**Robotic lawn mower for private-label sale**

**Who and why**
- Garden-tool brands and DIY chains sell it under their own names to owners of medium gardens. They reopen the price every year.
- Each brand wants its own colour on top, with the machine underneath unchanged.

**Volume and cost**
- 20,000 a year.
- Factory cost at most €190, without dock.

**Work**
- Lawns up to 1,400 m² inside a boundary wire, at 20 m/min or more.
- Slopes up to 40 %, also on damp grass.
- Cutting width at least 160 mm.
- Cutting height at least 30 to 50 mm, in steps of 6 mm or less, set without tools and readable at a glance.
- 25.2 V battery supply, 54 W rated, 3 h a charge on a regularly cut lawn.

**Size**
- At most 570 × 400 × 270 mm and 9 kg, carried in one hand.

**Surroundings and safety**
- Outdoors all season, in sun and rain: IP44. It goes home when it rains.
- IEC 60335-2-107. Blades stand still within 2 s of a press on the stop control or of lifting.
- It notices obstacles on every side.

**Must fit**
- Our present dock: 29 V, 1.5 A, two sprung contacts 40 mm apart and 96 mm above the lawn, on a tongue 70 mm wide that enters the nose.

**Service**
- The owner changes blades and battery with common hand tools.

**Our works**
- Assembly hall, plastics moulding, press shop and small machine shop. Regular suppliers for castings, forgings, sheet metal, turned and sintered parts, rubber, springs, extrusions, coatings, motors, batteries and electronics.

## Design

## What the lawn asks

I size the drive at the limits: 9 kg on a 40 % slope (21.8°), with rolling drag on grass taken as 0.1 of the load. The pull is 88 N × (0.371 + 0.093) = 41 N.

Three hours from one charge limits the average current. The dock's 29 V, less a diode, charges seven cells to 4.1 V each. A 5.2 Ah pack then gives about 4.7 Ah, so the mower may draw 4.7 / 3 = 1.6 A on average.

## Where everything goes

Two driven wheels at the rear steer by their difference in speed. The battery lies between them and the disc ahead of them.

| Choice | Taken | Alternative | Why it loses |
|---|---|---|---|
| Disc | ahead of the axle | between the drive motors | at 55 mm of cut, with a 3 mm floor between, the guard lets the motors start only 77 mm from the middle: 2 × (77 + 92 + 44 for flange and wheel) = 426 mm even without the wheel brakes, over the 400 allowed |
| Front support | two casters, 160 apart | one in the middle | half the stance at the centre of mass falls from about 120 to 95 mm |
| Cutter | four free blades | rigid bar, 180 × 18 × 2 | the bar brings about 9 J to a stone or a shoe, a free blade 0.9 J |
| Height setting | dial, gears, lead screw | knob straight on the screw | 2.5 turns, which no dial can show |
| Height drive | by hand | a fourth motor | cost, for a setting that seldom changes |
| Bump sensing | whole shell floats | switches in the nose | flanks strike things while the mower turns |

## Climbing

Each wheel has a radius of 98 mm and needs 41 × 0.098 / 2 = 2.0 N·m. One type of gearmotor serves both sides: 36 mm brushless, 169:1, rated 3 N·m with a 4.5 N·m peak. At 36 rpm it drives 22 m/min.

Switched off on a 40 % slope, a mower with free wheels would roll down onto someone. So each gearmotor carries a spring-applied brake, 15 mm long, that holds without current. One wheel carries more than half when the mower stands aslant, so each brake must hold the whole pull, 88 × 0.371 × 0.098 = 3.2 N·m, at its wheel. With 0.025 N·m on the motor's shaft it holds 169 × 0.025 = 4.2 N·m. It's released with 5 W, then held off at half the voltage with 1.25 W. The two together draw 2.5 / 25.2 = 0.10 A, where 3 h a charge leaves them 4.7 / 3 − 1.4 = 0.17 A.

The gearbox's own bearings carry the wheel, whose middle is 24.5 mm outside the gearbox face. This saves an axle and two bearings, but the supplier must confirm the radial load. A flatted shaft drives a sintered hub, and three pegs drive the wheel. At peak torque each peg takes 4.5 / (3 × 0.015) = 100 N, about 4 MPa in shear.

With the centre of mass some 80 mm ahead of the axle and 110 mm up (estimates), the tyres need a friction of about 0.5 going up the slope and 0.7 holding back nose-down. Hence the 6 mm lugs. Two steel weights of 0.2 kg beside the casters add load at the front.

## Cutting, and keeping feet out

The disc sweeps 180 mm. A 37 W motor drives it directly at 3,500 rpm with 0.1 N·m, so the tips run at 33 m/s. Each 2.5 g blade pulls 24 N on its M4 shoulder screw.

A guard reaches 4 mm below the blades at both sides, with a comb behind. It is open ahead, where grass must enter. There the shell's edge is 36 mm above the lawn and the blades start about 150 mm behind the nose.

## One dial for the height

Motor, disc and guard hang in a carrier on two 8 mm rods. The motor fills the middle, so the lead screw stands 68 mm to the side. Gears of 34:14 and 26:20 turn 285° of dial into 2.5 turns of a 12 mm lead: 30 mm in seven positions, 5 mm apart.

This lead can run back under load. The 12 N unit puts at most 12 × 12 / 2π = 23 N·mm on the screw, or 72 N·mm at the dial. A ball plunger of 6 N at a radius of 23 mm holds about 180 N·mm. The bellows' spring force isn't counted; it has to be measured and may add 12 × 108 / 72 = 18 N.

Seven marks alike would have to be counted, so each has its figure beside it, 25 to 55, sunk into the dial and filled with white paint. With four equal dogs the knob could go on four ways and show a false height. It has three, which fit the coupling one way only.

## A shell that floats over a sealed box

Four rubber posts let the shell move 6 mm before it meets a collar. Two magnets moving over Hall sensors report the bump. Electronics and motors sit in a tub under a chassis cover. Its silicone cord, 3.2 mm high in a 2.5 mm groove, is held down by twelve screws. A bellows closes the gap round the moving carrier.

The coloured top is a separate painted cover, so a brand changes only that and the keypad lid. Two brass pins in a dish on the centre panel sense rain.

The stop button is 74 × 39 mm and slides in a guide 55 mm long, so a press on its corner still works. The button, the open keypad lid, both casters dropping 8 mm, or a broken lead trips a latch that brakes all three motors without the processor.

## Materials and processes

At 20,000 a year moulds pay for nearly every shape. They ask for even walls of 2.5 to 3 mm and draft.

| Pieces | Material | Process |
|---|---|---|
| Shell, top cover, panel, keypad lid, stop button | ASA, for sun | injection moulded; cover and keypad lid painted |
| Height lid | PC | injection moulded |
| Tub, chassis cover, battery cover | PC-ABS | injection moulded; slides in the tub |
| Carrier, disc, motor flanges, caster forks, lid arms | PA6-GF30 | injection moulded; carrier's guide bores drilled |
| Guard, wheels, caps; post flanges | PP; PP-GF30 | injection moulded |
| Tyres, bumper | TPE | injection moulded, tyres over the wheels |
| Height housing, gear plate, knob | ABS | injection moulded; knob's figures filled with white paint |
| Knob gear, screw gear, button guide; idler, caster wheels | acetal; PA6 | injection moulded |
| Posts, bellows; rim seal | EPDM; silicone | rubber moulded |
| Battery gasket | foam | die cut |
| Wheel hubs; spindle hub | stainless steel; aluminium 6061-T6 | sintered; turned |
| Blades | 420 stainless | stamped, hardened, ground |
| Blade screws, caster stems and axles; rain pins | 304; brass | cold headed, clip grooves turned |
| Contacts; springs | phosphor bronze; stainless | stamped; wound |
| Front weights | mild steel | sawn, tapped, zinc plated |
| Boards | FR4 | etched, soldered |

Bought: motors, battery, lead screw, plunger, bushes, seals, magnets, display, keypad, switches, connectors and screws.

## Leads

The blade motor's lead hangs in a loop that follows the 30 mm travel. Charge and sensor leads run beside the height housing. The shell's leads end in one M8 plug in the tub's left wall. Main switch and charge lead have different connector series, so they can't be swapped.

## Building and opening it

Casters, contacts and nose board go into the tub first, then the gearmotors from outside. Rods and bellows precede the carrier, while guard and disc follow from below. Height gears, main board, chassis cover and battery come next. The shell is snapped inward onto its posts before the top cover hides them, and the wheels go on last.

Blades need a 3 mm hexagon key, the battery a screwdriver for seven screws. Reaching the main board means taking off wheels, top cover, shell, height knob and chassis cover, which I accept for a rare repair.

## Check against the brief

- **Size:** met, 510 × 355 × 240 mm over handle, bumper and button, of 570 × 400 × 270. The longer shell that the handle calls for has 570 − 510 = 60 mm to grow into.
- **Mass:** met, 8.3 of 9 kg. A longer shell must stay within the 0.7 kg left.
- **One-handed carrying:** 32 mm of finger room; handle strength to be tested.
- **Speed:** met, 22 m/min on the level against 20.
- **40 % slope:** torque met, 2.0 of 3 N·m; grip on damp grass to be tested.
- **Cutting width and height:** met, 180 mm against 160; 25 to 55 mm in 5 mm steps against 30 to 50 in 6, set without tools.
- **Height readable at a glance:** missed: the height lid is drawn in dark plastic and must become clear. Under it, white figures from 25 to 55 stand beside the dial's marks. They are 5 mm high; at 1/200 of the reading distance that serves up to 5 × 200 = 1,000 mm. A standing owner, some 1,400 mm away, needs 7 mm, so the figures must grow.
- **25.2 V:** met, seven cells in series, 7 × 3.6 V.
- **54 W rated:** not held with everything at full load. Climbing takes 15 W, the disc 37 W and the wheel brakes 2.5 W before losses, so the processor must slow the wheels in thick grass; how far depends on the losses, still to be worked out. To be tested.
- **3 h a charge:** to be tested; I expect 1.5 A, wheel brakes included, against 1.6 A allowed.
- **1,400 m²:** to be tested. It sweeps 4 m²/min, about 2,800 m² a day with charging, but paths overlap.
- **IP44:** to be tested. The weak place is the battery gasket at the finger recess, where a rib bridges 98 mm between screws.
- **Blades still in 2 s:** to be tested; about 1 s expected once the latch trips. Lifted by the handle, the mower still stands on its casters, and only the tilt sensor, through the processor, trips it; its angle must be settled first.
- **IEC 60335-2-107:** to be tested, with the foot probe from ahead first.
- **Obstacles on every side:** missed behind. The shell gives both ways, but the handle, fixed to the tub, stands some 20 mm behind the cover's edge above it, 12 mm behind the wheel arches, and strikes first. Before release the shell must reach beyond it at that height by more than the 6 mm of float, and still let the hand in. Sensing on the flanks to be tested.
- **Rain:** pins fitted; response to be tested.
- **Sun:** ASA suits it; the PC lid, PC-ABS handle, PP wheels and TPE need UV-stabilised grades, to be tested.
- **Boundary wire:** two coils in the nose; to be tested.
- **Dock:** met in height and width. Two contact strips, 12 mm wide and 40 mm apart, are bare from 89 to 104 mm above the lawn, for contacts at 96. The slot is 82 mm wide for the 70 mm tongue, whose thickness must be checked against its 25 mm height.
- **Brand colours:** met, two painted pieces.
- **Owner's service:** met, with a hexagon key and a screwdriver.
- **20,000 a year:** met by moulded and pressed pieces.
- **€190:** not costed; the parts list must be priced. Hand-set height, one type of gearmotor, no separate wheel bearings and little paint serve it; the wheel brakes count against it.

Other weak spots: the blade motor's heat must leave through a plastic cup, and the bumper's flanks rely on adhesive tape. The motor's temperature at 37 W has to be worked out, and the flanks need pegs if the tape peels in the wet.

Switched off on a 40 % slope, the mower stays put only if its locked tyres grip. Whether they do so nose-down on damp grass is to be tested. Smooth rubber gives well under the 0.7 needed there; unless the lugs make up the rest, they must be lengthened.

The model doesn't have the longer shell, the clear height lid or the larger figures yet.

design.py (build123d, millimetres) builds the pieces and their assembly, and ends with product, the parts list, where each made piece names the folder of its shop programs. Its other words: bodies: what moves as one, the first standing still; joins: how the copies of a body hold; joints: a tree, each at 0 in the pose drawn; holds_by: the pair that keeps a setting, or hand, or load; lifted: off the floor for this move; stops: copies that meet at the end of a range; couples: gears, screws, belts and cables; followers: pushed along until they touch; rolls: how it runs on the floor; springs: their two ends; cables: drawn only; order: each copy with the way it comes from, and how far; show: about six seconds of the product at work; along: threaded on before the wire is fixed; limbs: a latch, tab or flap that bends as part of its piece; yearly: how many are made in a year; spec: the ratings, loads, sizes and flows of such a product; drives: what moves each axis; tools: tool points with their payload; unit: two parts of one bought reducer or screw. Part 1 of 4:

FILE: design.py
"""Robotic lawn mower, 510 x 355 x 240, 8.3 kg. X runs across, the nose points to -Y, the drive axle lies over the origin."""
import math
from functools import cache
from itertools import accumulate

from build123d import *


# ---- General
WALL = 2.5
GAP = 0.5
DRAFT = 1
LEAD_IN, BREAK = 0.5, 0.4
BLEND, SHELL_BLEND, LEDGE_BLEND = WALL / 2, 2, 1.5  # radii where two moulded walls meet, under the shell's ridges, and on its shoulder
SHUT_OFF = 3  # lean of an edge at which the halves of a mould meet
SIDES = (1, -1)
BOSS_D, PILOT_D, CLEAR_D = 6.5, 2.3, 3.4  # for 2.9 thread-forming screws
BIG_BOSS_D, BIG_PILOT_D, BIG_CLEAR_D = 8, 2.8, 4  # for 3.5 thread-forming screws

# ---- Main axes
WHEEL_R, WHEEL_W, WHEEL_X = 98, 36, 122
AXLE_Z = WHEEL_R
DISC_Y = -132
CUT, CUT_TRAVEL = 40, 15  # blades 25 to 55 over the lawn
CASTER_X, CASTER_Y, CASTER_R, TRAIL = 80, -276, 35, 20
CASTER_DROP = 8  # a caster falls so far when the mower is lifted
FLOAT = 6  # the shell gives so far on a bump

# ---- Skin: dark below the belt line, silver above
SKIRT_Z, WAIST_Z, SKIRT_RISE = 36, 162, (-105, 60)
SKIRT = [(0, -373), (45, -370), (88, -361), (124, -343), (146, -317), (157, -284), (163, -240), (166, -180), (167, -100), (167, -20), (162, 45), (146, 94), (120, 115), (75, 120), (0, 121)]
WAIST = [(0, -364), (42, -361), (82, -352), (113, -335), (132, -311), (143, -280), (151, -237), (156, -180), (159, -100), (159, -20), (152, 40), (134, 84), (110, 105), (70, 111), (0, 112)]
BELT = [(-400, 117), (-360, 120), (-323, 130), (-288, 143), (-249, 153), (-206, 162), (-170, 168), (-130, 172), (-90, 173), (-20, 173)]  # y, z
CROWN = 2.5
RIDGE = [(-400, 36, 114, 41), (-350, 59.5, 141, 41), (-300, 79, 161.5, 41), (-250, 94.5, 179, 41), (-200, 107, 193, 41), (-150, 117, 202, 41),
         (-100, 123.5, 208, 41), (-50, 126.5, 212.5, 41), (0, 127, 214.5, 41), (50, 125, 213.5, 41), (100, 120, 209, 41), (150, 113, 202, 41)]  # y, x, z, fall outside it
HUMP = [(-300, 22, 157, 30), (-250, 39.5, 184, 31), (-200, 53, 204, 31), (-150, 58.5, 213.5, 22.5), (-100, 61, 220, 19.5), (-50, 62, 224, 18.5), (0, 62, 227, 28), (50, 61, 227.5, 33), (100, 58, 225, 33)]
HUMP_END_Y, HUMP_END_Z, HUMP_END_LEAN = 55, 214, 25
PANEL_END_LEAN, LID_LAND_Z = 45, 216.6  # neither the panel nor the keypad lid ends in a feather edge behind the hump
NOSE_Y, NOSE_Z, NOSE_R, NOSE_LEAN = -366, 120, 290, 27
TAIL_Y, TAIL_Z, TAIL_R, TAIL_LEAN = 112, 188, 520, 45
FENDER_Y, FENDER_Z, FENDER_SPLAY = -2, 90, 3
FENDER = [(105, 121.5), (145, 121.8), (185, 112)]  # x, radius
HALF_WIDTH, FENDER_LEAN = 177.5, 2
ARCH_R, ARCH_Z, ARCH_X = 104, 95, 140  # the arch's legs splay by SHUT_OFF
SHELL_DEPTH = WALL + GAP  # the shell lies so far under the silver cover
SHELL_TAIL_Z, COVER_TAIL_Z, COVER_LEG_Z, COVER_NOTCH_X = 168, 160, 80, 118
SLOT_W, SLOT_H, SLOT_Z, SLOT_RIM, SLOT_FRONT = 82, 25, 102, 3.5, -372
HOOD_FOOT, HOOD_SPLAY, HOOD_SETBACK = 82, 3, 5
BUMPER_END, BUMPER_T, RIB_T, RIB_PITCH, RIBS, BUMPER_H = -205, 2, 4.5, 8.5, 4, 41
BUMPER_PEGS, PEG_Z, PEG_D = (30, 88), 60, 5

# ---- Panel, lids and stop button: half outlines as x, y, corner radius
PANEL = [(24, -321.5, 5), (36, -280, 60), (66, -225, 200), (84, -178, 200), (95, -122, 300), (101.5, -48, 15), (87, -14, 30), (85, 82, 14)]
HEIGHT_LID = [(53, -200, 6), (71, -190.5, 4), (82.5, -152, 200), (89.5, -109.5, 4), (60, -85.5, 6)]
KEYPAD_LID = [(62, -73.5, 8), (94, -53, 7), (80.5, -15, 30), (77, 52, 10), (44, 52, 2.5), (44, 34, 2.5)]
LID_GAP, HINGE_GAP, LID_DRAFT = 1.2, 3, 0.7
FINGER_W, FINGER_DEPTH = 26, 7
HEIGHT_HINGE, KEYPAD_HINGE = (-209, 197), (-82.5, 217.5)  # y, z
LID_OPEN, KEYPAD_OPEN = 95, 65  # the keypad lid stops short of the height lid's edge
HEIGHT_ARM_X, KEYPAD_ARM_X, HEIGHT_SEAT, KEYPAD_SEAT = 23, 38.5, 4.5, 0.3  # a lid's seat lies so far over its pivot
ARM_W, PIN_D, PIN_L, PIVOT_PLAY = 11, 4, 8.7, 0.2
CROOK_IN, CROOK_OUT, BAR_TOP, BAR_FOOT, ARM_TAIL = 11.2, 15.2, -9.6, -13.4, 14  # hinge arm about its pivot
FOOT_W, FOOT_T, FOOT_SPAN, FOOT_SCREW_X, FOOT_SCREW_Y, SMALL_PILOT_D, SMALL_PILOT_L = 17, 3.6, (12.5, 26.5), 4.5, 22, 1.75, 5.2
TAIL_STOP = Vector(0, -ARM_TAIL, BAR_FOOT).rotate(Axis.X, LID_OPEN)  # where an arm's tail meets the shell
LIDS = [(HEIGHT_HINGE, HEIGHT_ARM_X, HEIGHT_SEAT), (KEYPAD_HINGE, KEYPAD_ARM_X, KEYPAD_SEAT)]
CATCH_X, CATCH_Y, CATCH_Z, CATCH_D, CATCH_H, CATCH_GAP = 55, -101, 212.5, 6, 3, 1.5  # lid magnets, 3 N a pair across their gap
WELL_Z, KNOB_WELL_D, COLLAR_D = 192, 84, 58
BUTTON_W, BUTTON_L, BUTTON_Y, BUTTON_TOP, BUTTON_R = 74, 39, 55.5, 240, 7
SLIT_W, SLIT_TOP, LUG_W = 2, 232, 6  # two slits in each end of the button
BUTTON_TRAVEL, LUG_X = 6, BUTTON_W / 2 + 2.6  # straight down; a lug on each end stops it under the panel
BUTTON_FOOT = WELL_Z + BUTTON_TRAVEL
STEM_Y, STEM_D, STEM_DRAFT, STEM_PLAY, SLEEVE = 58.5, 13, 0.6, 0.45, (176, 231)  # the button's guide, long enough for a press on a corner
SLEEVE_BLEND = 0.75  # within the spring's coils and the lead-in of the shell's hole
SPRING_FOOT_Z, SPRING_SEAT_Z = WELL_Z + WALL, BUTTON_TOP - WALL
TONGUE_W, TONGUE_Z, TONGUE_T, TONGUE_TIP = 14, 215.5, 2.5, 35.8  # on the keypad lid
LATCH_TIP, LATCH_Z, LATCH_LAND, LATCH_RAMP, LATCH_TOP = 34.3, TONGUE_Z + TONGUE_T + 0.1, 0.8, 66, 228  # the nose that holds the tongue down
LEAF_Y, LEAF_T, LEAF_LEAN, LATCH_SWING = 39, 1.4, 2, 8
PUSHER_Y, PUSHER_GAP = 37.5, 0.5  # the button's slope begins behind a land, and stands so far over the nose
GUIDE_W, GUIDE_L, GUIDE_SCREWS, SLEEVE_D = 30.5, 33, (23, 25), 18.6
SENSORS, SENSOR_TOP, SENSOR_D, SENSOR_L = [(-24, 52), (50, 33)], 214, 8, 30  # for the button and the keypad lid
STOP_MAGNET_D, STOP_MAGNET_H, STOP_MAGNET_AT, STOP_MAGNET_Z = 10, 5, (SENSORS[0][0], SENSORS[0][1] + 11.5), SENSOR_TOP - 5.5  # 20 mT at its sensor, 8 after 3.5 of travel
LID_MAGNET_Z = SENSOR_TOP + 2
PLINTH_X, PLINTH_Y, PLINTH_Z, PAD_X, PAD_H = 42.5, 80, 222, 46, 0.6
RAIN_X, RAIN_Y, RAIN_Z, RAIN_D, RAIN_L, RAIN_HEAD_D, RAIN_HEAD_H, RAIN_CROWN = 3.5, -297.5, 163.5, 2.5, 12, 4.4, 1.6, 1.1
RAIN_DISH = (14.5, 7.5, 3.6)  # width, length, corner radius
RAIN_BOSS = (17.5, 11, 5.3)  # under the dish
KEY_WELL = [(59, -58, 8), (59, 41, 8), (47, 50, 10), (47, 78, 5)]
KEYPAD_Y, KEYPAD_W, KEYPAD_L = -16, 88, 68
COVER_SCREWS = [(81.5, -320, 133), (122, -190, 171.5), (141, -115, 177.5), (123, -44, 201), (123, 61, 200.5)]  # x, y, seat; a driver reaches each past the tub
PANEL_SCREWS = [(0, -312, 148), (47, -214, 185), (82, -82, 201.5), (68, 68, 202)]
POSTS = [(81, -241, 132), (88, 45, 166)]  # x, y, foot
POST_H, POST_D, POST_NECK_D, POST_HEAD_H = 36, 19, 15, 5
KEYHOLE_L, KEYHOLE_THROAT = 13, 13.5  # a post's head comes up through the wide end, and its neck snaps inward
DIMPLES, DIMPLE_D = [(69, -270, 168), (108, -1, 211)], 9  # x, y, floor
KEEPERS, LEAD_D = [(102, -20, 199), (102, -125, 191), (45, -255, 163)], 2.5  # forks that hold the shell's leads: x, y, lower end
BUMP_X, BUMP_Y, BUMP_OFFSET, BUMP_MAGNET_D, BUMP_MAGNET_H, BUMP_MAGNET_Z = 22, -318, 9, 10, 5, 134
BUMP_MAGNETS = [(side * BUMP_X, BUMP_Y - side * BUMP_OFFSET) for side in SIDES]  # one before its sensor, one behind: a bump moves their fields apart

COIL_R, COIL_WIRE, COIL_TURNS, COIL_PITCH, COIL_LEG = 2.6, 0.8, 8.25, 0.9, 14  # keypad lid's spring
COIL_DROP, COIL_HOOK, COIL_BEND, COIL_PRELOAD = 7, 4, 1.2, 115
COIL_X = KEYPAD_ARM_X - ARM_W / 2 - PIN_L + 0.6
STOP_SPRING_D, STOP_SPRING_WIRE, STOP_SPRING_FREE, STOP_SPRING_COILS = 23, 1.4, 60, 9  # 6 to 8.5 N
SHELL_EDGE = [(-410, SKIRT_Z), (BUMPER_END + 5, SKIRT_Z), SKIRT_RISE, (0, SKIRT_RISE[1]), (0, SHELL_TAIL_Z), (170, SHELL_TAIL_Z)]  # y, z
CRADLE_OUT = ARM_W / 2 + 3.1

# ---- Sealed chassis
TUB = [(56, -336, 14), (72, -304, 10), (130, -300, 22), (130, -246, 14), (105, -222, 20), (105, 102, 24)]
TUB_WALL, TUB_DRAFT, FLANGE_W, FLANGE_T = 3, 1.5, 5, 5.5
TUB_BLEND, TUB_EDGE_R = TUB_WALL / 2, 2.5  # inside the floor's edge, and outside, where the hatch's screws keep a flat seat
RIM_Z, NOSE_RIM_Z, RAMP = 132, 112, (-215, -140)
FLOOR_Z, KEEL_Z, STEP_Y = 86, 38, -30
GROOVE_MID, GROOVE_W, GROOVE_DEPTH, SEAL_W, SEAL_H = 1, 3.6, 2.5, 2.3, 3.2
LUGS = [(70.5, -323, NOSE_RIM_Z), (122.5, -229, NOSE_RIM_Z), (112, -128, RIM_Z), (112, -62, RIM_Z), (112, 62, RIM_Z)]
HANDLE_LUG, LUG_H, EAR_T = (57, 109, RIM_Z), 13, 3
GRIP_Y, GRIP_W, GRIP_Z, GRIP_H = 132.5, 9, 81, 14
RECESS_W, RECESS_Y, RECESS_TOP = 86, 91, 118  # in the rear wall: 32 of room for the fingers
PILLAR_TOP, PILLAR_FOOT, PILLAR_BEVEL = 113.5, 115.7, 3
NOSE_DECK_Z, HIGH_DECK_Z, REAR_DECK_Z, KEYPAD_Z = POSTS[0][2], 176.5, POSTS[1][2], 184
DECK = [(-400, NOSE_DECK_Z), (-208, NOSE_DECK_Z), (-205, HIGH_DECK_Z), (-22, HIGH_DECK_Z), (-20, REAR_DECK_Z), (90, REAR_DECK_Z), (110, 146)]
POST_FLANGE, POST_PITCH, POST_FLANGE_T, POST_FOOT_D, POST_FOOT_T = 33, 24, 3.6, 27, 2
BAY_W, BAY_L, BAY_R, BAY_Y, BAY_H = 137, 73, 5, 51, 42.7
PACK_PLUG, PACK_PLUG_W, PACK_SOCKET_Z, PACK_SCREW_X, PAD_T = (52, 36), 9.6, 89.7, 11.5, 3
PACK_W, PACK_L, PACK_H = 135, 71, 39  # 14 cells 18650, 7 in series
STRAP_X, STRAP_W, STRAP_L = 11, 15, 56
HATCH_W, HATCH_L, HATCH_SCREWS, HATCH_MID, GASKET_W, GASKET_T, GASKET_GAP = 168, 97, (157, 56), 44.5, 3.5, 2, 1.3
HATCH_RIB_L, HATCH_RIB_T, HATCH_RIB_H = 150, 1.8, 5.5
SWITCH_AT, SWITCH_HOLE, SWITCH_SEAL_T, SWITCH_GAP, VENT_AT = (60, -10), (19.2, 13), 0.8, 0.6, (-60, -8)
CONTACT_X, CONTACT_W, CONTACT_T, CONTACT_Y, CONTACT_TOP, CONTACT_END, CONTACT_STUD_Y, CONTACT_PEG_Y = 20, 12, 0.61, -345, 104, -314, -320, -329
CONTACT_BEND_R, STUD_SLEEVE_D = 2 * CONTACT_T, 5
LEDGE_W, LEDGE_Y = 72, -357
DECK_SOCKET_Y, DECK_SOCKET_Z, DECK_SOCKET_HOLE = -203, 100, 10.2  # M8, in the left wall, for the shell's leads
WEIGHT_X, WEIGHT_Y, WEIGHT_AF, WEIGHT_H, WEIGHT_TAP, WEIGHT_DRILL = 108, -273, 31.75, 30, 12, 15

# ---- Wheel drives
GEARBOX_D, GEARBOX_L, MOTOR_D, DRIVE_L, GEARBOX_PCD, GEARBOX_PILOT = 42, 40, 36, 92, 35, 22
BRAKE_D, BRAKE_L = 34, 15  # behind the motor; it holds the wheel without current
MOUNT_X, MOUNT_T, MOUNT_SCREWS = 114, 4, (46, 40)
GLAND_STEP, GLAND_LEAD, GLAND_ANGLE, GLAND_DEPTH = 1.6, 1.5, 20, 4.2  # for O-rings of 2 cord
SHAFT_D, SHAFT_FLAT, SEAL_SHAFT_D, LIP_SEAL_D, LIP_SEAL_W = 10, 9, 12, 19, 5
HUB_X, HUB_L, HUB_D, HUB_T, HUB_BOSS_D, HUB_PEG_R, HUB_PEG_D, HUB_HOLE_D = 125, 10, 44, 4, 18, 15, 6, 6.2
WHEEL_SEAT, WHEEL_CENTRE_T, WEB_Z, RIM_R, TYRE_R, TYRE_W = HUB_X + HUB_L - WHEEL_X, 3.5, 24, 88.6, 92, 33
KEY_H = 1.2
SPOKES, LUG_COUNT, TYRE_KEYS, CAP_Z, CUP_R = 5, 24, 12, 32, 23
CAP_HOOKS, HOOK_R, HOOK_H, CAP_BARB = 3, 22.3, 2.5, 0.4
SPOKE = [(30, -7, 4), (78, -18, 6), (78, 18, 6), (30, 7, 4)]
DRIVE_RATIO = 169

# ---- Casters
BEARING_BORE, BEARING_D, BEARING_W, BEARING_FLANGE_D, BEARING_FLANGE_T = 8, 10, 6.5, 15, 1  # flanged plain bush
TOWER_D, TOWER_Z, CAP_BORE, CAP_GRIP, CAP_L, CAP_T = 16.4, 108, 16, 6, 23, 1.2
CROWN_Z, CROWN_T, FORK_IN, FORK_OUT, CASTER_W, CASTER_AXLE_D = 80, 3.5, 13.3, 17.6, 22, 6
CASTER_STEM_D, PIN_HEAD_T, STEM_HEAD_D, AXLE_HEAD_D, CLIP_PLAY = 7.94, 2, 12, 10, 0.05
STEM_CLIP, AXLE_CLIP = (7, 14, 0.9), (5, 11, 0.7)  # DIN 6799: groove, outside, thickness
STEM_GRIP, AXLE_GRIP = TOWER_Z + BEARING_FLANGE_T + CASTER_DROP - CROWN_Z + CROWN_T, 2 * FORK_OUT - 0.6
LIFT_MAGNET_D, LIFT_MAGNET_BORE, LIFT_MAGNET_H, STEM_SHOULDER = 12, 6, 3, STEM_GRIP + 2.5
LIFT_SENSOR_X = CASTER_X - 12  # the magnet falls past it: its field goes from 11 mT to -10

# ---- Cutting unit: heights from the blades' plane
CUT_R, BLADES, BLADE_L, BLADE_W, BLADE_T, BLADE_EYE, BLADE_HOLE, BLADE_BEVEL, BLADE_LAND = 90, 4, 35, 18, 0.61, 9, 6.4, 20, 0.1
BLADE_R = CUT_R - BLADE_L + BLADE_EYE
DISC_R, DISC_PAD_Z, DISC_RIM_Z, DISC_SEAT_Z, DISC_HOLE_D = 75, 0.9, 7, 9.5, 6
BLADE_SEAT = [(8, -13, 1), (8, 13, 1), (-6, 13, 2), (-15, 0, 2), (-6, -13, 2)]
SHOULDER_D, SHOULDER_L, BLADE_HEAD_D, BLADE_HEAD_T, BLADE_THREAD_L, BLADE_KEY, BLADE_SOCKET = 6, 1.1, 9.5, 2.8, 6, 3, 2
RELIEF_D, RELIEF_L = 3.1, 0.9  # lets the shoulder seat on the insert
SPINDLE_D, SPINDLE_FLAT, SPINDLE_HUB_D, SPINDLE_HUB_T, SPINDLE_BOSS_D, SPINDLE_HUB_L, DISC_SCREW_R, SET_SCREW_Z = 8, 7.4, 31, 5, 17, 14, 11.5, 9.5
SPINDLE_SPIGOT_D, SPINDLE_SPIGOT_L, SPINDLE_SHOULDER_D, SPINDLE_TAP = 11.8, 2.7, 10, 11
SPINDLE_END = DISC_SEAT_Z - SPINDLE_SPIGOT_L + 0.5  # short of the hub's end, so that the end screw draws the hub onto the shoulder
GUARD_Z, GUARD_R, GUARD_TEETH, GUARD_FOOT, GUARD_MOUTH = 25, 98, 11, -4, 65  # the skirt is open so many degrees to each side of ahead
GUARD_SEAT_Z, GUARD_SEAT_T, GUARD_SCREW_R, GUARD_PILOT_L = 21.5, 3.5, 21, 7
LIP_R, LIP_T, LIP_GAP = 25.5, 1.75, 1.5  # the guard clamps the bellows' lip to the cup
CUP_Z, CUP_FLOOR, CUP_D, PLATE_Z = GUARD_Z + WALL + LIP_GAP, 2.5, 60, 83.5
CUTTER_D, CUTTER_L, CUTTER_PCD, CUTTER_PILOT = 50, 63, 32, 18
MOTOR_RING = 42  # bore of the O-ring under the motor's face
DOME_D, DOME_Z, DOME_HOLE = 96, 105, 70
FOLDS, FOLD_R, NECK_R, CUFF_T = 3, 40, 32, 2.2
RODS, ROD_D, ROD_L, BUSH_BORES, BUSH = [(56, -34), (-56, 34)], 8, 80, (8.2, 8.5), (72, 107.5)  # the far bush only keeps the carrier from turning
ROD_SLOT = 1.2  # the housing holds the far rod's end in a slot along the line between the rods
BUSH_TOP, ROD_TOP = CUT + CUT_TRAVEL + BUSH[1], FLOOR_Z + TUB_WALL + ROD_L + 0.2
CARRIER = [(66, -46, 9), (83, -14, 10), (83, 14, 10), (20, 38, 25), (-66, 46, 9), (-66, 22, 8), (-26, -38, 25)]

# ---- Height adjuster, about the disc's axis
OVAL, OVAL_Z, OVAL_TOP, OVAL_FEET = (186, 124, 55), 99, 156, (160, 106)
LEAD_SLOT_X = 10  # to one side of the blade motor's socket, so that its lead lies in a wide loop
MODULE, KNOB_TEETH, PINION_TEETH, IDLER_TEETH, SCREW_TEETH, BACKLASH = 2, 34, 14, 26, 20, 0.35
SCREW_X, SCREW_D, LEAD, SQUARE, SQUARE_TAP, NUT_SCREW_Y = 68, 10, 12, 6, 8, 11
KNOB_SPAN, SCREW_SPAN = MODULE * (KNOB_TEETH + PINION_TEETH) / 2, MODULE * (IDLER_TEETH + SCREW_TEETH) / 2
IDLER_X = (KNOB_SPAN ** 2 - SCREW_SPAN ** 2 + SCREW_X ** 2) / (2 * SCREW_X)
IDLER_Y = math.sqrt(KNOB_SPAN ** 2 - IDLER_X ** 2)
LOW_GEAR, HIGH_GEAR, GEAR_PLATE_Z = (OVAL_TOP + 0.3, 162.3), (163, 168), 168.25
KNOB_TRAVEL = CUT_TRAVEL / LEAD * 360 * SCREW_TEETH / IDLER_TEETH * PINION_TEETH / KNOB_TEETH
# each gear is turned so that its teeth meet the next one's gaps
KNOB_BEARING, SCREW_BEARING = math.degrees(math.atan2(IDLER_Y, IDLER_X)), math.degrees(math.atan2(IDLER_Y, IDLER_X - SCREW_X))
IDLER_PHASE = 180 + KNOB_BEARING + (KNOB_BEARING * KNOB_TEETH + 180) / PINION_TEETH
SCREW_PHASE = SCREW_BEARING + ((SCREW_BEARING + 180 - IDLER_PHASE) * IDLER_TEETH + 180) / SCREW_TEETH
DETENTS, DETENT_R, DETENT_D, PLUNGER_D, PLUNGER_L, PLUNGER_BALL, PLUNGER_Z, PLUNGER_BOSS_D = 7, 23, 4, 6, 7, 5, 165, 10.2
COUPLING_D, COUPLING_Z, KNOB_SEAT_Z, DIAL_D, DIAL_Z, KNOB_TOP = 28, 190, 183, 62, 193.5, 207
GRIP_BAR = [(8, -23, 7), (8, 23, 7), (-8, 23, 7), (-8, -23, 7)]
DIGIT_W, DIGIT_H, DIGIT_PITCH, STROKE_W, FIGURE_TURN = 2.2, 4.2, 4, 0.8, 12  # between the strokes' middles; a figure stands so many degrees beside its tick
STROKES = {"0": [(0, 0, 1, 0), (0, 2, 1, 2), (0, 0, 0, 2), (1, 0, 1, 2)], "2": [(0, 2, 1, 2), (1, 1, 1, 2), (0, 1, 1, 1), (0, 0, 0, 1), (0, 0, 1, 0)],
           "3": [(0, 2, 1, 2), (0, 1, 1, 1), (0, 0, 1, 0), (1, 0, 1, 2)], "4": [(0, 1, 0, 2), (0, 1, 1, 1), (1, 0, 1, 2)],
           "5": [(0, 2, 1, 2), (0, 1, 0, 2), (0, 1, 1, 1), (1, 0, 1, 1), (0, 0, 1, 0)]}  # from and to, in widths and half heights

# ---- Electronics
BOARD_T, BOARD_HOLE = 1.6, 3.2
MAIN_W, MAIN_L, MAIN_Y, MAIN_Z = 190, 120, 16, 126
MAIN_HOLES = [(x, y) for x in (-88, 0, 88) for y in (-38, 68)]
NOSE_BOARD, NOSE_BOARD_Y, NOSE_BOARD_Z = [(48, -330, 3), (70, -286, 10), (70, -268, 3)], -299, 110
NOSE_HOLES = [(-31, -309), (31, -309), (-56, -277), (56, -277)]
LCD_Y, LCD_Z, LCD_WINDOW, LCD_SCREWS, TAIL_SLOT_Y = -31, 172.4, (56, 28), (74, 30), 13
# kind of connector: length, width, socket's height, plug's height over it
CONNECTORS = {"Motor": (22.2, 9.6, 12.8, 6), "Battery": (9.6, 9.6, 12.8, 6), "Power": (5.4, 9.6, 12.8, 6), "Charge": (7.9, 8.5, 10.9, 5.6),
              "Display": (32.4, 5.8, 7, 3), "Nose": (22.4, 5.8, 7, 3), "Sensor": (17.4, 5.8, 7, 3)}
# reference: kind, x, y, turn
VH_PITCH, VH_HOLE = 3.96, 1.7  # the charge socket's pins: JST VH
MAIN_SOCKETS = {"J1": ("Motor", 38, -36, 0), "J2": ("Motor", -22, -36, 0), "J3": ("Motor", -68, -36, 0), "J4": ("Battery", 87, 4, 90), "J5": ("Power", 87, -10, 90), "J6": ("Charge", 87, -23, 90),
                "J7": ("Display", -28, 69, 0), "J8": ("Nose", -89, 12, 90), "J9": ("Sensor", 66, -38, 0)}
NOSE_SOCKETS = {"J1": ("Nose", -12, -309, 0)}


# ======== Sketching aids

def mirrored(half):
    """A whole outline, anticlockwise, from its half on +X."""
    return [*half, *((-c[0], *c[1:]) for c in reversed(half) if c[0])]


def oblong(width, length, radius, x=0, y=0):
    """The corners of a rounded rectangle."""
    return [(x + i * width / 2, y + j * length / 2, radius) for i, j in ((1, -1), (1, 1), (-1, 1), (-1, -1))]


def corners(size, x=0, y=0):
    return [c[:2] for c in oblong(*size, 0, x, y)]


def outline(corners, z=0, grow=0):
    """Lines and corner arcs through (x, y, radius), offset outward by grow."""
    arcs = []
    for before, corner, after in zip([corners[-1], *corners], corners, [*corners[1:], corners[0]]):
        at = Vector(*corner[:2], z)
        u, v = (at - Vector(*before[:2], z)).normalized(), (Vector(*after[:2], z) - at).normalized()
        turn = math.atan2(u.cross(v).Z, u.dot(v))
        out = Vector(u.Y + v.Y, -u.X - v.X).normalized()
        at += out * (grow / math.cos(turn / 2))
        radius = max(corner[2] + (grow if turn > 0 else -grow), 0.3)
        leg = radius * abs(math.tan(turn / 2))
        arcs.append((at - u * leg, at - out * math.copysign(radius / math.cos(turn / 2) - radius, turn), at + v * leg))
    return Wire([edge for arc, following in zip(arcs, [*arcs[1:], arcs[0]]) for edge in (Edge.make_three_point_arc(*arc), Edge.make_line(arc[2], following[0]))])


def slope(degrees):
    return math.tan(math.radians(degrees))


def prism(corners, z0, z1, grow=0, draft=DRAFT):
    """An outline drawn from z0 to z1; it narrows on the way by its draft."""
    if not draft:
        return Solid.extrude(Face(outline(corners, z0, grow)), (0, 0, z1 - z0))
    return Solid.make_loft([outline(corners, z0, grow), outline(corners, z1, grow - abs(z1 - z0) * slope(draft))], ruled=True)


def peg(d, z0, z1, x=0, y=0, draft=DRAFT):
    """A boss or core pin, d across at z0; it narrows toward z1 by its draft."""
    if not draft:
        return Solid.make_cylinder(d / 2, abs(z1 - z0), Plane((x, y, min(z0, z1))))
    return Solid.make_loft([Wire.make_circle(r, Plane((x, y, z))) for r, z in ((d / 2, z0), (d / 2 - abs(z1 - z0) * slope(draft), z1))])


def rod(d, start, end, draft=0):
    """A round bar between two points."""
    way = Vector(end) - Vector(start)
    return Plane(start, z_dir=way).location * peg(d, 0, way.length, draft=draft)


def block(x0, x1, y0, y1, z0, z1):
    return Solid.make_box(abs(x1 - x0), abs(y1 - y0), abs(z1 - z0), Plane((min(x0, x1), min(y0, y1), min(z0, z1))))


def wedge(root, tip):
    """The flat-sided solid between two like polygons."""
    sides = [(root[k - 1], root[k], tip[k], tip[k - 1]) for k in range(len(root))]
    return Solid(Shell([Face(Wire.make_polygon(points)) for points in (root, tip, *sides)]))


def rib(width, length, z0, z1, x=0, y=0, draft=DRAFT):
    """A rib or pad with square corners, width by length at its root z0."""
    less = 2 * abs(z1 - z0) * slope(draft)
    return wedge(*([(*c[:2], z) for c in oblong(width - k, length - k, 0, x, y)] for z, k in ((z0, 0), (z1, less))))


def across(profile, x0=-200, x1=200):
    """A side profile (y, z) drawn across the machine."""
    return Solid.extrude(Face(Wire.make_polygon([(x0, y, z) for y, z in profile])), (x1 - x0, 0, 0))


def turned(profile):
    """A profile (radius, z) revolved about Z."""
    return Solid.revolve(Face(Wire.make_polygon([(r, 0, z) for r, z in profile])), 360, Axis.Z)


def seat(d, mouth, floor, x=0, y=0):
    """A straight bore from its mouth to its floor, with a lead-in."""
    r, inward = d / 2, math.copysign(LEAD_IN, floor - mouth)
    profile = [(0, mouth), (r + LEAD_IN, mouth), (r, mouth + inward), (r, floor), (0, floor)]
    return Pos(x, y) * turned(list(dict.fromkeys(profile)))


def creases(solid, inside=True, shortest=0, turn=20):
    """The edges at which a solid's faces turn by more than turn degrees: its inside corners, or its outside ones."""
    normals, found = {}, []
    for face in solid.faces():
        for edge in face.edges():
            normal = face.normal_at(edge @ 0.5)
            other = normals.setdefault(edge, normal)
            if edge.length > shortest and normal.get_angle(other) > turn and (normal.cross(other).dot(edge % 0.5) < 0) == inside:
                found.append(edge)
    return ShapeList(found)


def level(edges, *heights):
    """Those edges that lie flat at one of the heights."""
    return ShapeList(edge for edge in edges if any(all(abs((edge @ t).Z - z) < 0.01 for t in (0, 0.3, 1)) for z in heights))


def roots(solid, *heights, shortest=0):
    """The inside corners in which walls stand on, or hang from, the faces at these heights."""
    return level(creases(solid, shortest=shortest), *heights)


def higher(edges, z):
    return ShapeList(edge for edge in edges if edge.center().Z > z)


def eased(solid, z, radius=BLEND):
    """The solid with its edges at height z rounded."""
    return solid.solid().fillet(radius, level(solid.edges(), z))


def softened(room, over, radius=BLEND):
    """A hollow with its corners above a height rounded, so that the walls round it blend."""
    return room.solid().fillet(radius, higher(creases(room, inside=False), over))


def polar(radius, count, start=0):
    return [(radius * math.cos(math.radians(start + 360 * k / count)), radius * math.sin(math.radians(start + 360 * k / count))) for k in range(count)]


# ======== The skin: each surface takes the depth at which a wall lies under it

def waistline(z, depth=0):
    """The plan of the side wall at height z: nose, tail and a flank on each side, which run into each other."""
    share, plan = (z - SKIRT_Z) / (WAIST_Z - SKIRT_Z), mirrored(SKIRT)
    points = [Vector(*low, z) * (1 - share) + Vector(*high, z) * share for low, high in zip(plan, mirrored(WAIST))]
    steps = [0, *accumulate(math.dist(a, b) for a, b in zip(plan, [*plan[1:], plan[0]]))]
    curve = Edge.make_spline(points, periodic=True, parameters=steps)
    ways = [curve.tangent_at(point) for point in points]
    points = [point + way.rotate(Axis.Z, 90) * depth for point, way in zip(points, ways)]
    count, nose, tail = len(points), 6, 10
    spans = [range(-nose, nose + 1), range(nose, tail + 1), range(tail, count - tail + 1), range(count - tail, count - nose + 1)]
    return Wire([Edge.make_spline([points[k] for k in span], [ways[span[0]], ways[span[-1]]], scale=False,
                                  parameters=[math.copysign(steps[abs(k)], k) for k in span]) for span in spans])


def side_wall(depth):
    return Solid.make_loft([waistline(z, depth) for z in (10, 235)], ruled=True)


def ridged(rows, depth=0, reach=105):
    """A crowned top between two ridges, with a bevel falling away outside each."""
    sections = []
    for k, (y, x, z, fall) in enumerate(rows):
        a, b = rows[max(k - 1, 0)], rows[min(k + 1, len(rows) - 1)]
        spread, rise, m = (b[1] - a[1]) / (b[0] - a[0]), (b[2] - a[2]) / (b[0] - a[0]), slope(fall)
        top, bevel = depth * math.hypot(1, rise), depth * math.hypot(1, m, rise + m * spread)
        x, z = x - (bevel - top) / m, z - top
        corners = mirrored([(x + reach, y, 0), (x + reach, y, z - reach * m), (x, y, z)])
        crown = Edge.make_spline([corners[2], (0, y, z + CROWN), corners[3]])
        sections.append(Wire([crown if i == 2 else Edge.make_line(corners[i], corners[(i + 1) % 6]) for i in range(6)]))
    return Solid.make_loft(sections)


def end_bevel(y, z, radius, lean, depth):
    """The cone that bevels the nose or the tail."""
    foot = radius - depth / math.cos(math.radians(lean)) + (z - 5) * slope(lean)
    return Pos(0, y - math.copysign(radius, y)) * Rot(0, 0, math.copysign(90, -y)) * peg(2 * foot, 5, 240, draft=lean)


def arch(x, radius, centre, splay, low):
    """An arc over the wheel at x, whose legs splay down to the height low."""
    half, z = radius * math.cos(math.radians(splay)), centre + radius * math.sin(math.radians(splay))
    foot = half + (z - low) * slope(splay)
    a, b, c, d = ((x, FENDER_Y + y, height) for y, height in ((half, z), (-half, z), (-foot, low), (foot, low)))
    return Wire([Edge.make_three_point_arc(a, (x, FENDER_Y, centre + radius), b), Edge.make_line(b, c), Edge.make_line(c, d), Edge.make_line(d, a)])


def fenders(depth):
    """Both wheel houses: an arch with splayed legs, under an outer face that leans in."""
    sections = [arch(x, radius - depth, FENDER_Z, FENDER_SPLAY, 15) for x, radius in FENDER]
    face = Plane((HALF_WIDTH - depth, 0, SKIRT_Z), z_dir=(1, 0, slope(FENDER_LEAN)))
    fender = Solid.make_loft(sections).split(face, Keep.BOTTOM)
    return [fender, fender.mirror(Plane.YZ)]


def under_belt(lift=0):
    """All that lies under the belt line, as far back as the wheel arches."""
    ends = []
    for x in (-215, 215):
        line = Edge.make_spline([(x, y, z + lift) for y, z in BELT])
        ends.append(Wire([line, *Wire.make_polygon([line @ 1, (x, BELT[-1][0], 0), (x, BELT[0][0], 0), line @ 0], close=False).edges()]))
    return Solid.make_loft(ends)


@cache
def upper_skin(depth):
    with BuildPart() as skin:
        add(side_wall(depth))
        add(ridged(RIDGE, depth), mode=Mode.INTERSECT)
        add(end_bevel(NOSE_Y, NOSE_Z, NOSE_R, NOSE_LEAN, depth), mode=Mode.INTERSECT)
        add(end_bevel(TAIL_Y, TAIL_Z, TAIL_R, TAIL_LEAN, depth), mode=Mode.INTERSECT)
        add(fenders(depth))
    return skin.part


@cache
def lower_skin(depth):
    with BuildPart() as skin:
        add(side_wall(depth))
        add(fenders(depth))
        add(under_belt(-depth), mode=Mode.INTERSECT)
    return skin.part


@cache
def hump(depth, lean=HUMP_END_LEAN):
    """The raised middle that the two lids are part of."""
    end = Plane((0, HUMP_END_Y, HUMP_END_Z), z_dir=(0, 1, slope(lean))).offset(-depth)
    return ridged(HUMP, depth, reach=42).split(end, Keep.BOTTOM)


def arches(grow=0):
    """The wheel openings in the fenders' outer faces."""
    opening = Solid.extrude(Face(arch(-ARCH_X, ARCH_R + grow, ARCH_Z, SHUT_OFF, 0)), (-80, 0, 0))
    return [opening, opening.mirror(Plane.YZ)]


def tail_notch():
    """The opening in the cover's rear wall, for the handle."""
    spread = (COVER_TAIL_Z - COVER_LEG_Z) * slope(SHUT_OFF)
    half = [(COVER_NOTCH_X + 1.5 * spread, 0, 1), (COVER_NOTCH_X - spread / 2, COVER_TAIL_Z, 20)]
    return Plane.XZ.location * prism(mirrored(half), 30, -170, draft=0)


def screw_bosses(seats):
    """Bosses that hang from a cover down to their seats in the shell, and their pilot holes."""
    return [peg(BOSS_D, z, z + 16, x, y, -DRAFT) for x, y, z in mirrored(seats)], [peg(PILOT_D + 0.1, z - 1, z + 8.5, x, y, 0.6) for x, y, z in mirrored(seats)]


# ======== Shell, covers and lids
# Each of these is its outer form, cut down to the wall that stays.

def slot_frame(y0, y1, grow, draft):
    return Plane.XZ.location * prism(oblong(SLOT_W, SLOT_H, 4, y=SLOT_Z), -y0, -y1, grow, draft)


def hood():
    """The brow over the charging slot; its legs splay and run out into the wall."""
    top, half = SLOT_Z + SLOT_H / 2, SLOT_W / 2
    with BuildPart() as brow:
        add(Plane.XZ.location * prism(mirrored([(half + HOOD_SPLAY, HOOD_FOOT + SLOT_RIM, 0), (half, top, 4)]), -SLOT_FRONT, 355, SLOT_RIM, -2))
        add(Plane.XZ.location * prism(mirrored([(half + HOOD_SPLAY, HOOD_FOOT - SLOT_RIM, 1), (half, top, 4)]), 1 - SLOT_FRONT, 353, 0.3), mode=Mode.SUBTRACT)
        add(across([(SLOT_FRONT, SLOT_Z), (SLOT_FRONT + HOOD_SETBACK, HOOD_FOOT - 1), (SLOT_FRONT, HOOD_FOOT - 1)]), mode=Mode.SUBTRACT)
    return brow.part


def cradle(x, hinge, foot, d, length, horn):
    """A U-shaped bearing, open upward, for a lid's pivot."""
    y, z = hinge
    r = d / 2 + PIVOT_PLAY
    with BuildPart() as bearing:
        add(rib(4, length, foot, z + horn, x, y))
        add([rod(2 * r, (x - 3, y, z), (x + 3, y, z)), block(x - 3, x + 3, y - r, y + r, z, z + 3)], mode=Mode.SUBTRACT)
    return bearing.part


def gusset(x, y, thick, root, tip, z0, z1):
    """A three-cornered rib from y; it is root long at z0 and tip long at z1."""
    less = abs(z1 - z0) * slope(0.75)
    return wedge(*([(x + i * half, y + j * length, z) for i, j in ((1, 0), (1, 1), (-1, 1), (-1, 0))] for half, length, z in ((thick / 2, root, z0), (thick / 2 - less, tip, z1))))


def arm_places(lids=LIDS):
    """The pivot of each hinge arm, and its seat."""
    return [(side * x, y, z, z + seat) for (y, z), x, seat in lids for side in SIDES]


def arm_window(x, y, z):
    """The tail of an arm stops on this window's rear face; higher up the window is longer, to clear the crook."""
    front, stop = -ARM_TAIL - 1.5, TAIL_STOP.Y - (1 + TAIL_STOP.Z) * slope(SHUT_OFF)
    return [rib(ARM_W + 1.8, rear - front, z - 1, z - down, x, y + (front + rear) / 2, SHUT_OFF) for rear, down in ((stop, 15), (CROOK_OUT + 0.7, 8))]


def cup(d, floor, x, y, depth=45):
    """A round pocket that widens upward by 2 degrees."""
    return Solid.make_loft([Wire.make_circle(d / 2 + up * slope(2), Plane((x, y, floor + up), x_dir=(-math.copysign(1, x), 0, 0))) for up in (0, depth / 2, depth)])


def post_pocket(x, y, z, grow):
    """A slot that runs outward from a post's head."""
    width = POST_D + 6 + 2 * grow
    return prism(oblong(width + KEYHOLE_L, width, width / 2 - 0.5, x + math.copysign(KEYHOLE_L / 2, x), y), z + POST_H - grow, z + POST_H + 30, draft=-2)


def keyhole(x, y, z):
    wide, top, under = x + math.copysign(KEYHOLE_L, x), z + POST_H + 1, z + POST_H - WALL
    return [peg(POST_NECK_D, top, under, x, y, 0), peg(POST_D + 1, top, under, wide, y, 0), block(x, wide, y - KEYHOLE_THROAT / 2, y + KEYHOLE_THROAT / 2, under, top)]


def shell_pockets(grow=0):
    """Wells, cups and dimples sunk into the shell's roof; grown by a wall, they are what hangs inside."""
    wells = [cup(KNOB_WELL_D + 2 * grow, WELL_Z - grow, 0, DISC_Y),
             prism(mirrored(KEY_WELL), WELL_Z - grow, 230, grow, -2),
             *(post_pocket(x, y, z, grow) for x, y, z in mirrored(POSTS))]
    return [*(eased(well, well.vertices().sort_by(Axis.Z)[0].Z, BLEND + grow) for well in wells),
            *(cup(BOSS_D + 0.6 + 2 * grow, z - grow, x, y, 25) for x, y, z in mirrored(COVER_SCREWS) + mirrored(PANEL_SCREWS)),
            *(cup(DIMPLE_D + 2 * grow, z - grow, x, y, 12) for x, y, z in mirrored(DIMPLES))]


def guide_screws():
    return corners(GUIDE_SCREWS, 0, BUTTON_Y)


@cache
def shell_form():
    with BuildPart() as form:
        add(upper_skin(SHELL_DEPTH))
        add(lower_skin(0))
        fillet(higher(creases(form.part), SKIRT_Z), LEDGE_BLEND)
        add(hood())
        add(shell_pockets(), mode=Mode.SUBTRACT)
        # bearings, magnet seats and the lid spring's rest
        add([cradle(x + math.copysign(CRADLE_OUT, x), (y, z), z - 11, PIN_D, 13, 0.9) for x, y, z, _ in arm_places()])
        add([peg(CATCH_D + 3.5, CATCH_Z - 7, CATCH_Z, side * CATCH_X, CATCH_Y) for side in SIDES])
        add(rib(7, 4, KEYPAD_HINGE[1] - 9, KEYPAD_HINGE[1] + COIL_R - COIL_WIRE / 2, COIL_X, KEYPAD_HINGE[0] + COIL_LEG - 2))
        add([peg(CATCH_D + 0.1, CATCH_Z - CATCH_H, CATCH_Z + 1, side * CATCH_X, CATCH_Y, 0) for side in SIDES], mode=Mode.SUBTRACT)
        add([peg(4, CATCH_Z, CATCH_Z - 5.5, side * CATCH_X, CATCH_Y) for side in SIDES], mode=Mode.SUBTRACT)
        add(rib(1.2, 4, WELL_Z + 1, WELL_Z - 0.5, 0, DISC_Y + KNOB_WELL_D / 2 - 3.5), mode=Mode.SUBTRACT)  # the height dial's mark
        # forks that keep the button from turning, and the holes for its guide
        add([rib(4, 2.2, WELL_Z - 0.5, BUTTON_FOOT + 4, x, y, 0.6) for x, y in corners((2 * LUG_X, LUG_W + 2.6), 0, BUTTON_Y)])
        add([seat(SLEEVE_D + 0.2, WELL_Z, WELL_Z - WALL, 0, STEM_Y), *(peg(PILOT_D, WELL_Z, WELL_Z - 7.5, x, y, 0) for x, y in guide_screws())], mode=Mode.SUBTRACT)
        # charging slot and the holes for the bumper's pegs
        add(slot_frame(SLOT_FRONT - 1, -353, 0.3, DRAFT), mode=Mode.SUBTRACT)
        add([rod(PEG_D + 0.1, (x, y - 3, PEG_Z), (x, y + 7, PEG_Z)) for x, y in peg_places()], mode=Mode.SUBTRACT)
        # windows for the knob's collar, keypad, sensors, hinge arms, rain pins, posts and screws
        add([peg(COLLAR_D + 2 * FLOAT, WELL_Z + 1, WELL_Z - WALL, 0, DISC_Y, 0),
             prism(oblong(KEYPAD_W + 12, KEYPAD_L + 6, 5, y=KEYPAD_Y), WELL_Z + 1, WELL_Z - WALL, draft=0),
             *(peg(SENSOR_D + 0.3, WELL_Z + 1, WELL_Z - WALL, x, y, 0) for x, y in SENSORS),
             prism(oblong(20.5, 12.5, 5, y=RAIN_Y), RAIN_Z + 3, RAIN_Z - 13, draft=SHUT_OFF),
             *(cut for x, y, z, _ in arm_places() for cut in arm_window(x, y, z)),
             *(cut for x, y, z in mirrored(POSTS) for cut in keyhole(x, y, z)),
             *(peg(CLEAR_D, z + 1, z - 3, x, y, 0) for x, y, z in mirrored(COVER_SCREWS) + mirrored(PANEL_SCREWS))], mode=Mode.SUBTRACT)
    return form.part


@cache
def shell_wall():
    with BuildPart() as room:
        add(softened(upper_skin(SHELL_DEPTH + WALL), SKIRT_Z, SHELL_BLEND))
        add(softened(lower_skin(WALL), SKIRT_Z))
        add(shell_pockets(WALL), mode=Mode.SUBTRACT)
        fillet(higher(creases(room.part, inside=False), SKIRT_Z), BLEND)
        # stems for the bump magnets, and the lids' stops
        add([Pos(x, y) * ring(BUMP_MAGNET_D + 3, BUMP_MAGNET_D - 1, BUMP_MAGNET_Z, 165, -0.75) for x, y in BUMP_MAGNETS], mode=Mode.SUBTRACT)
        add([peg(BUMP_MAGNET_D + 0.1, BUMP_MAGNET_Z - 1, BUMP_MAGNET_Z + BUMP_MAGNET_H, x, y, 0) for x, y in BUMP_MAGNETS])
        for x, y, z, _ in arm_places():
            add([rib(ARM_W, 5.2, z - 2, z + TAIL_STOP.Z - 2, x, y + TAIL_STOP.Y + 1.3),
                 *(gusset(x + side * 4, y + TAIL_STOP.Y + 1.5, 2, 17, 2.5, z + 1, z + TAIL_STOP.Z - 1.5) for side in SIDES)], mode=Mode.SUBTRACT)
        # bosses for the button's guide, and keepers for the leads
        add([*(peg(BOSS_D, WELL_Z - 9.5, WELL_Z - 1, x, y, -DRAFT) for x, y in guide_screws()),
             *(rib(LEAD_D + 5, 1.8, z, z + 16, x, y, -0.75) - rib(LEAD_D + 0.2, 4, z, z + 7, x, y, 0.6) for x, y, z in KEEPERS)], mode=Mode.SUBTRACT)
    with BuildPart() as wall:
        add(across([*SHELL_EDGE, (SHELL_EDGE[-1][0], 260), (SHELL_EDGE[0][0], 260)]))
        add(arches(), mode=Mode.SUBTRACT)
        add(room.part, mode=Mode.SUBTRACT)
    return wall.part


def make_shell():
    with BuildPart() as shell:
        add(shell_form())
        add(shell_wall(), mode=Mode.INTERSECT)
    return shell.part


@cache
def cover_form():
    with BuildPart() as form:
        add(upper_skin(0))
        fillet(creases(form.part), BLEND)
    return form.part


@cache
def cover_wall():
    bosses, pilots = screw_bosses(COVER_SCREWS)
    with BuildPart() as room:
        add(softened(upper_skin(WALL), SKIRT_Z))
        add(bosses, mode=Mode.SUBTRACT)
    with BuildPart() as wall:
        add(block(-190, 190, -390, 140, COVER_LEG_Z, 260))
        add(under_belt(GAP), mode=Mode.SUBTRACT)
        add(arches(), mode=Mode.SUBTRACT)
        add(tail_notch(), mode=Mode.SUBTRACT)
        add(prism(mirrored(PANEL), 140, 240, GAP, 0), mode=Mode.SUBTRACT)
        add(room.part, mode=Mode.SUBTRACT)
        add(pilots, mode=Mode.SUBTRACT)
    return wall.part


def make_top_cover():
    with BuildPart() as cover:
        add(cover_form())
        add(cover_wall(), mode=Mode.INTERSECT)
    return cover.part


def plinth(grow=0):
    """The rim that stands round the stop button."""
    return prism(oblong(2 * PLINTH_X, PLINTH_Y - 30, 9, y=(PLINTH_Y + 30) / 2), PLINTH_Z + grow, 205, grow - 0.3, -SHUT_OFF)


def lid_opening(lid, foot, draft):
    """A lid's outline with its gap, which is wider at the hinge."""
    (x, y, r), *rest = lid
    return prism(mirrored([(x, y + LID_GAP - HINGE_GAP, r), *rest]), foot, 245, LID_GAP + 16 * slope(draft), draft)


@cache
def panel_form():
    with BuildPart() as form:
        add(ridged(RIDGE))
        add(hump(0, PANEL_END_LEAN) - rib(2 * PLINTH_X + 5, 40, 212, 240, 0, KEYPAD_LID[-1][1] + 20.9, -5))
        add(ridged(RIDGE, -PAD_H) & block(-PAD_X, PAD_X, 40, 90, 200, 230))  # the pad that the plinth stands on
        add(plinth())
        add(prism(oblong(*RAIN_DISH, y=RAIN_Y), RAIN_Z, RAIN_Z + 5, draft=-20), mode=Mode.SUBTRACT)
    return form.part


@cache
def panel_wall():
    bosses, pilots = screw_bosses(PANEL_SCREWS)
    with BuildPart() as room:
        add(ridged(RIDGE, WALL))
        add(hump(WALL, PANEL_END_LEAN) - block(-PLINTH_X - 4, PLINTH_X + 4, 31, 70, 0, 250))
        add(bosses, mode=Mode.SUBTRACT)
        add(prism(oblong(*RAIN_BOSS, y=RAIN_Y), RAIN_Z - 4.5, RAIN_Z + 4, draft=-DRAFT), mode=Mode.SUBTRACT)
        # pads that shut the pivots into their cradles and hold the button down
        add([rib(3, 3.2, z + PIN_D / 2 + PIVOT_PLAY, z + 8, x + math.copysign(CRADLE_OUT, x), y, -DRAFT) for x, y, z, _ in arm_places()], mode=Mode.SUBTRACT)
        add([rib(2.4, LUG_W - 0.6, BUTTON_FOOT + WALL, 220, side * LUG_X, BUTTON_Y, -DRAFT) for side in SIDES], mode=Mode.SUBTRACT)
    with BuildPart() as wall:
        add(prism(mirrored(PANEL), 140, 240, draft=0))
        add(room.part, mode=Mode.SUBTRACT)
        add([lid_opening(HEIGHT_LID, 170, 0), lid_opening(KEYPAD_LID, 205, LID_DRAFT)], mode=Mode.SUBTRACT)
        add(prism(oblong(BUTTON_W + 0.6, BUTTON_L + 16.6, BUTTON_R, y=BUTTON_Y - 8), 195, 230, draft=-DRAFT), mode=Mode.SUBTRACT)
        add(pilots, mode=Mode.SUBTRACT)
        add([peg(RAIN_D - 0.08, RAIN_Z - 6, RAIN_Z + 1, side * RAIN_X, RAIN_Y, 0) for side in SIDES], mode=Mode.SUBTRACT)
    return wall.part


def make_centre_panel():
    with BuildPart() as panel:
        add(panel_form())
        add(panel_wall(), mode=Mode.INTERSECT)
    return panel.part


def arm_blank():
    """The drafted slab that a hinge arm is cut from."""
    return rib(ARM_W + 0.8, 80, 6, -20, draft=SHUT_OFF)


def arm_tail(opens):
    """The upper and lower corner of an arm's tail, as y, z; it is bent down for a lid that opens less."""
    ends = (Vector(0, y, z).rotate(Axis.X, LID_OPEN - opens) for y, z in ((-ARM_TAIL - 0.1, BAR_TOP), (-ARM_TAIL, BAR_FOOT)))
    return [(end.Y, end.Z) for end in ends]

def hinge_arm(seat, opens):
    """A crook that reaches round the panel's edge, with two pivot pins, a foot for the lid and a tail for the stop. The origin is on the pivot"""
    r, (front, rear) = PIN_D / 2, FOOT_SPAN
    with BuildPart() as arm:
        with BuildSketch(Plane.YZ):
            with BuildLine():
                outer, inner = math.sqrt(CROOK_OUT ** 2 - BAR_FOOT ** 2), math.sqrt(CROOK_IN ** 2 - BAR_TOP ** 2)
                Polyline((inner, BAR_TOP), (r + 0.4, BAR_TOP), (r, 0), (-r, 0), (-r - 0.25, BAR_TOP), *arm_tail(opens), (0, BAR_FOOT), (outer, BAR_FOOT))
                RadiusArc((outer, BAR_FOOT), (CROOK_OUT, 0), -CROOK_OUT)
                Polyline((CROOK_OUT, 0), (CROOK_OUT, seat), (CROOK_IN + seat * slope(DRAFT), seat), (CROOK_IN, 0))
                RadiusArc((CROOK_IN, 0), (inner, BAR_TOP), CROOK_IN)
            make_face()
        extrude(amount=ARM_W, both=True)
        add(arm_blank(), mode=Mode.INTERSECT)
        add([rod(PIN_D, (-ARM_W / 2 - PIN_L, 0, 0), (ARM_W / 2 + PIN_L, 0, 0)), rib(FOOT_W, rear - front, seat, seat - FOOT_T, 0, (front + rear) / 2)])
        add([peg(2.5, seat, seat - FOOT_T, side * FOOT_SCREW_X, FOOT_SCREW_Y, 0) for side in SIDES], mode=Mode.SUBTRACT)
    return arm.part


def make_height_arm():
    return hinge_arm(HEIGHT_SEAT, LID_OPEN)


def make_keypad_arm():
    return hinge_arm(KEYPAD_SEAT, KEYPAD_OPEN)


def arm_screws(lids=LIDS):
    return [(x + side * FOOT_SCREW_X, y + FOOT_SCREW_Y, seat) for x, y, _, seat in arm_places(lids) for side in SIDES]


def arm_seats(lid):
    """Bosses and ribs under a lid, for its two arms"""
    with BuildPart() as seats:
        for x, y, _, seat in arm_places([lid]):
            add(rib(FOOT_W, 1.5, seat, seat + 12, x, y + FOOT_SPAN[0] + 0.75, -0.75))
            add([gusset(x + side * FOOT_SCREW_X, y + FOOT_SPAN[0] + 1, 1.7, 42, 12, seat + 12, seat) for side in SIDES])
        add([peg(5.2, z, z + 12, x, y, -DRAFT) for x, y, z in arm_screws([lid])])
        add(hump(1), mode=Mode.INTERSECT)
    return seats.part


def arm_pilots(lid):
    return [peg(SMALL_PILOT_D, z, z + SMALL_PILOT_L, x, y, 0) for x, y, z in arm_screws([lid])]


def make_height_lid():
    with BuildPart() as lid:
        add(prism(mirrored(HEIGHT_LID), 170, 245, draft=0))
        with BuildSketch(Plane.XY.offset(170)):
            with Locations((0, HEIGHT_LID[-1][1] + 1)):
                Ellipse(FINGER_W / 2, FINGER_DEPTH + 1)
        extrude(amount=75, mode=Mode.SUBTRACT)
        add(hump(WALL), mode=Mode.SUBTRACT)
        add([peg(CATCH_D + 3, CATCH_Z, CATCH_Z + 12, side * CATCH_X, CATCH_Y, -DRAFT) for side in SIDES])
        add(hump(0), mode=Mode.INTERSECT)
        add([peg(CATCH_D + 0.1, CATCH_Z, CATCH_Z + CATCH_GAP + CATCH_H, side * CATCH_X, CATCH_Y, 0) for side in SIDES], mode=Mode.SUBTRACT)
        add([peg(5, CATCH_Z, CATCH_Z + 5.3, side * CATCH_X, CATCH_Y) for side in SIDES], mode=Mode.SUBTRACT)
        add(arm_seats(LIDS[0]))
        add(arm_pilots(LIDS[0]), mode=Mode.SUBTRACT)
    return lid.part


def tongue_blank():
    return rib(TONGUE_W + 1.5, 20, 236, TONGUE_Z - 1, 0, KEYPAD_LID[-1][1], SHUT_OFF)


def lid_land():
    """What is taken off under the keypad lid's rear edge."""
    return rib(150, 5, LID_LAND_Z, 205, 0, KEYPAD_LID[-2][1] + 0.8, -10)


def make_keypad_lid():
    edge = KEYPAD_LID[-1][1]
    with BuildPart() as lid:
        add(prism(mirrored(KEYPAD_LID), 208, 245, draft=LID_DRAFT))
        add([hump(WALL), lid_land()], mode=Mode.SUBTRACT)
        # latch tongue with its lead-in
        add(across([(edge - WALL, 235), (edge - WALL + 0.3, TONGUE_Z), (TONGUE_TIP - 2, TONGUE_Z), (TONGUE_TIP, TONGUE_Z + 2), (TONGUE_TIP, TONGUE_Z + TONGUE_T), (edge, TONGUE_Z + TONGUE_T), (edge - 0.2, 235)]) & tongue_blank())
        # boss for the magnet that tells it is shut
        add(peg(CATCH_D + 3, LID_MAGNET_Z, LID_MAGNET_Z + 14, *SENSORS[1], -DRAFT))
        add([peg(CATCH_D + 0.1, LID_MAGNET_Z, LID_MAGNET_Z + CATCH_H, *SENSORS[1], 0), peg(5, LID_MAGNET_Z, LID_MAGNET_Z + 9.5, *SENSORS[1])], mode=Mode.SUBTRACT)
        add(hump(0), mode=Mode.INTERSECT)
        add(arm_seats(LIDS[1]))
        add(arm_pilots(LIDS[1]), mode=Mode.SUBTRACT)
    return lid.part


def button_room(depth=WALL):
    return prism(oblong(BUTTON_W, BUTTON_L, BUTTON_R, y=BUTTON_Y), BUTTON_FOOT, BUTTON_TOP - depth, -depth, 1.5)


def ramp_z(y):
    """The slope of the latch's nose, which both the lid's tongue and the button push back."""
    return LATCH_Z + LATCH_LAND + (y - LATCH_TIP) * slope(LATCH_RAMP)


def button_slots():
    """The latch's slot, whose sloping roof pushes the nose back, and the slits."""
    front, rear, half, land = LATCH_TIP + 1, LEAF_Y + 1, TONGUE_W / 2 + 1, ramp_z(PUSHER_Y) + PUSHER_GAP
    slot = across([(front, BUTTON_FOOT), (rear, BUTTON_FOOT), (rear, ramp_z(rear) + PUSHER_GAP), (PUSHER_Y, land), (front, land)]) & rib(2 * half + 1, 20, BUTTON_FOOT, BUTTON_TOP, 0, LEAF_Y)
    return [slot, *(rib(8, SLIT_W, BUTTON_FOOT, SLIT_TOP, x, y, 0.6) for x, y in corners((BUTTON_W - WALL, LUG_W + SLIT_W), 0, BUTTON_Y))]


def stem_radius(z):
    return STEM_D / 2 + (z - SLEEVE[0]) * slope(STEM_DRAFT)


def make_stop_button():
    end, root = SLEEVE[0], BUTTON_TOP - 2
    with BuildPart() as button:
        add(button_room(0))
        fillet(button.edges().group_by(Axis.Z)[-1], 3.5)
        add([eased(button_room(), BUTTON_TOP - WALL), *button_slots()], mode=Mode.SUBTRACT)
        # lugs, hollow stem and magnet boss
        add([rib(6, LUG_W, BUTTON_FOOT, BUTTON_FOOT + WALL, side * (LUG_X - 1.6), BUTTON_Y) for side in SIDES])
        add(Pos(0, STEM_Y) * turned([(0, end), (STEM_D / 2 - LEAD_IN, end), (stem_radius(end + LEAD_IN), end + LEAD_IN), (stem_radius(root), root), (0, root)]))
        add(peg(STOP_MAGNET_D + 3, STOP_MAGNET_Z, root, *STOP_MAGNET_AT, -0.6))
        add([peg(STEM_D - 3.4, end, SPRING_SEAT_Z, 0, STEM_Y, 0.6), peg(STOP_MAGNET_D + 0.1, STOP_MAGNET_Z, STOP_MAGNET_Z + STOP_MAGNET_H, *STOP_MAGNET_AT, 0),
             peg(STOP_MAGNET_D - 1, STOP_MAGNET_Z, SPRING_SEAT_Z, *STOP_MAGNET_AT, 0.6)], mode=Mode.SUBTRACT)
    return button.part


def leaf_y(z):
    """The front face of the latch's leaf."""
    return LEAF_Y - (z - WELL_Z) * slope(LEAF_LEAN)
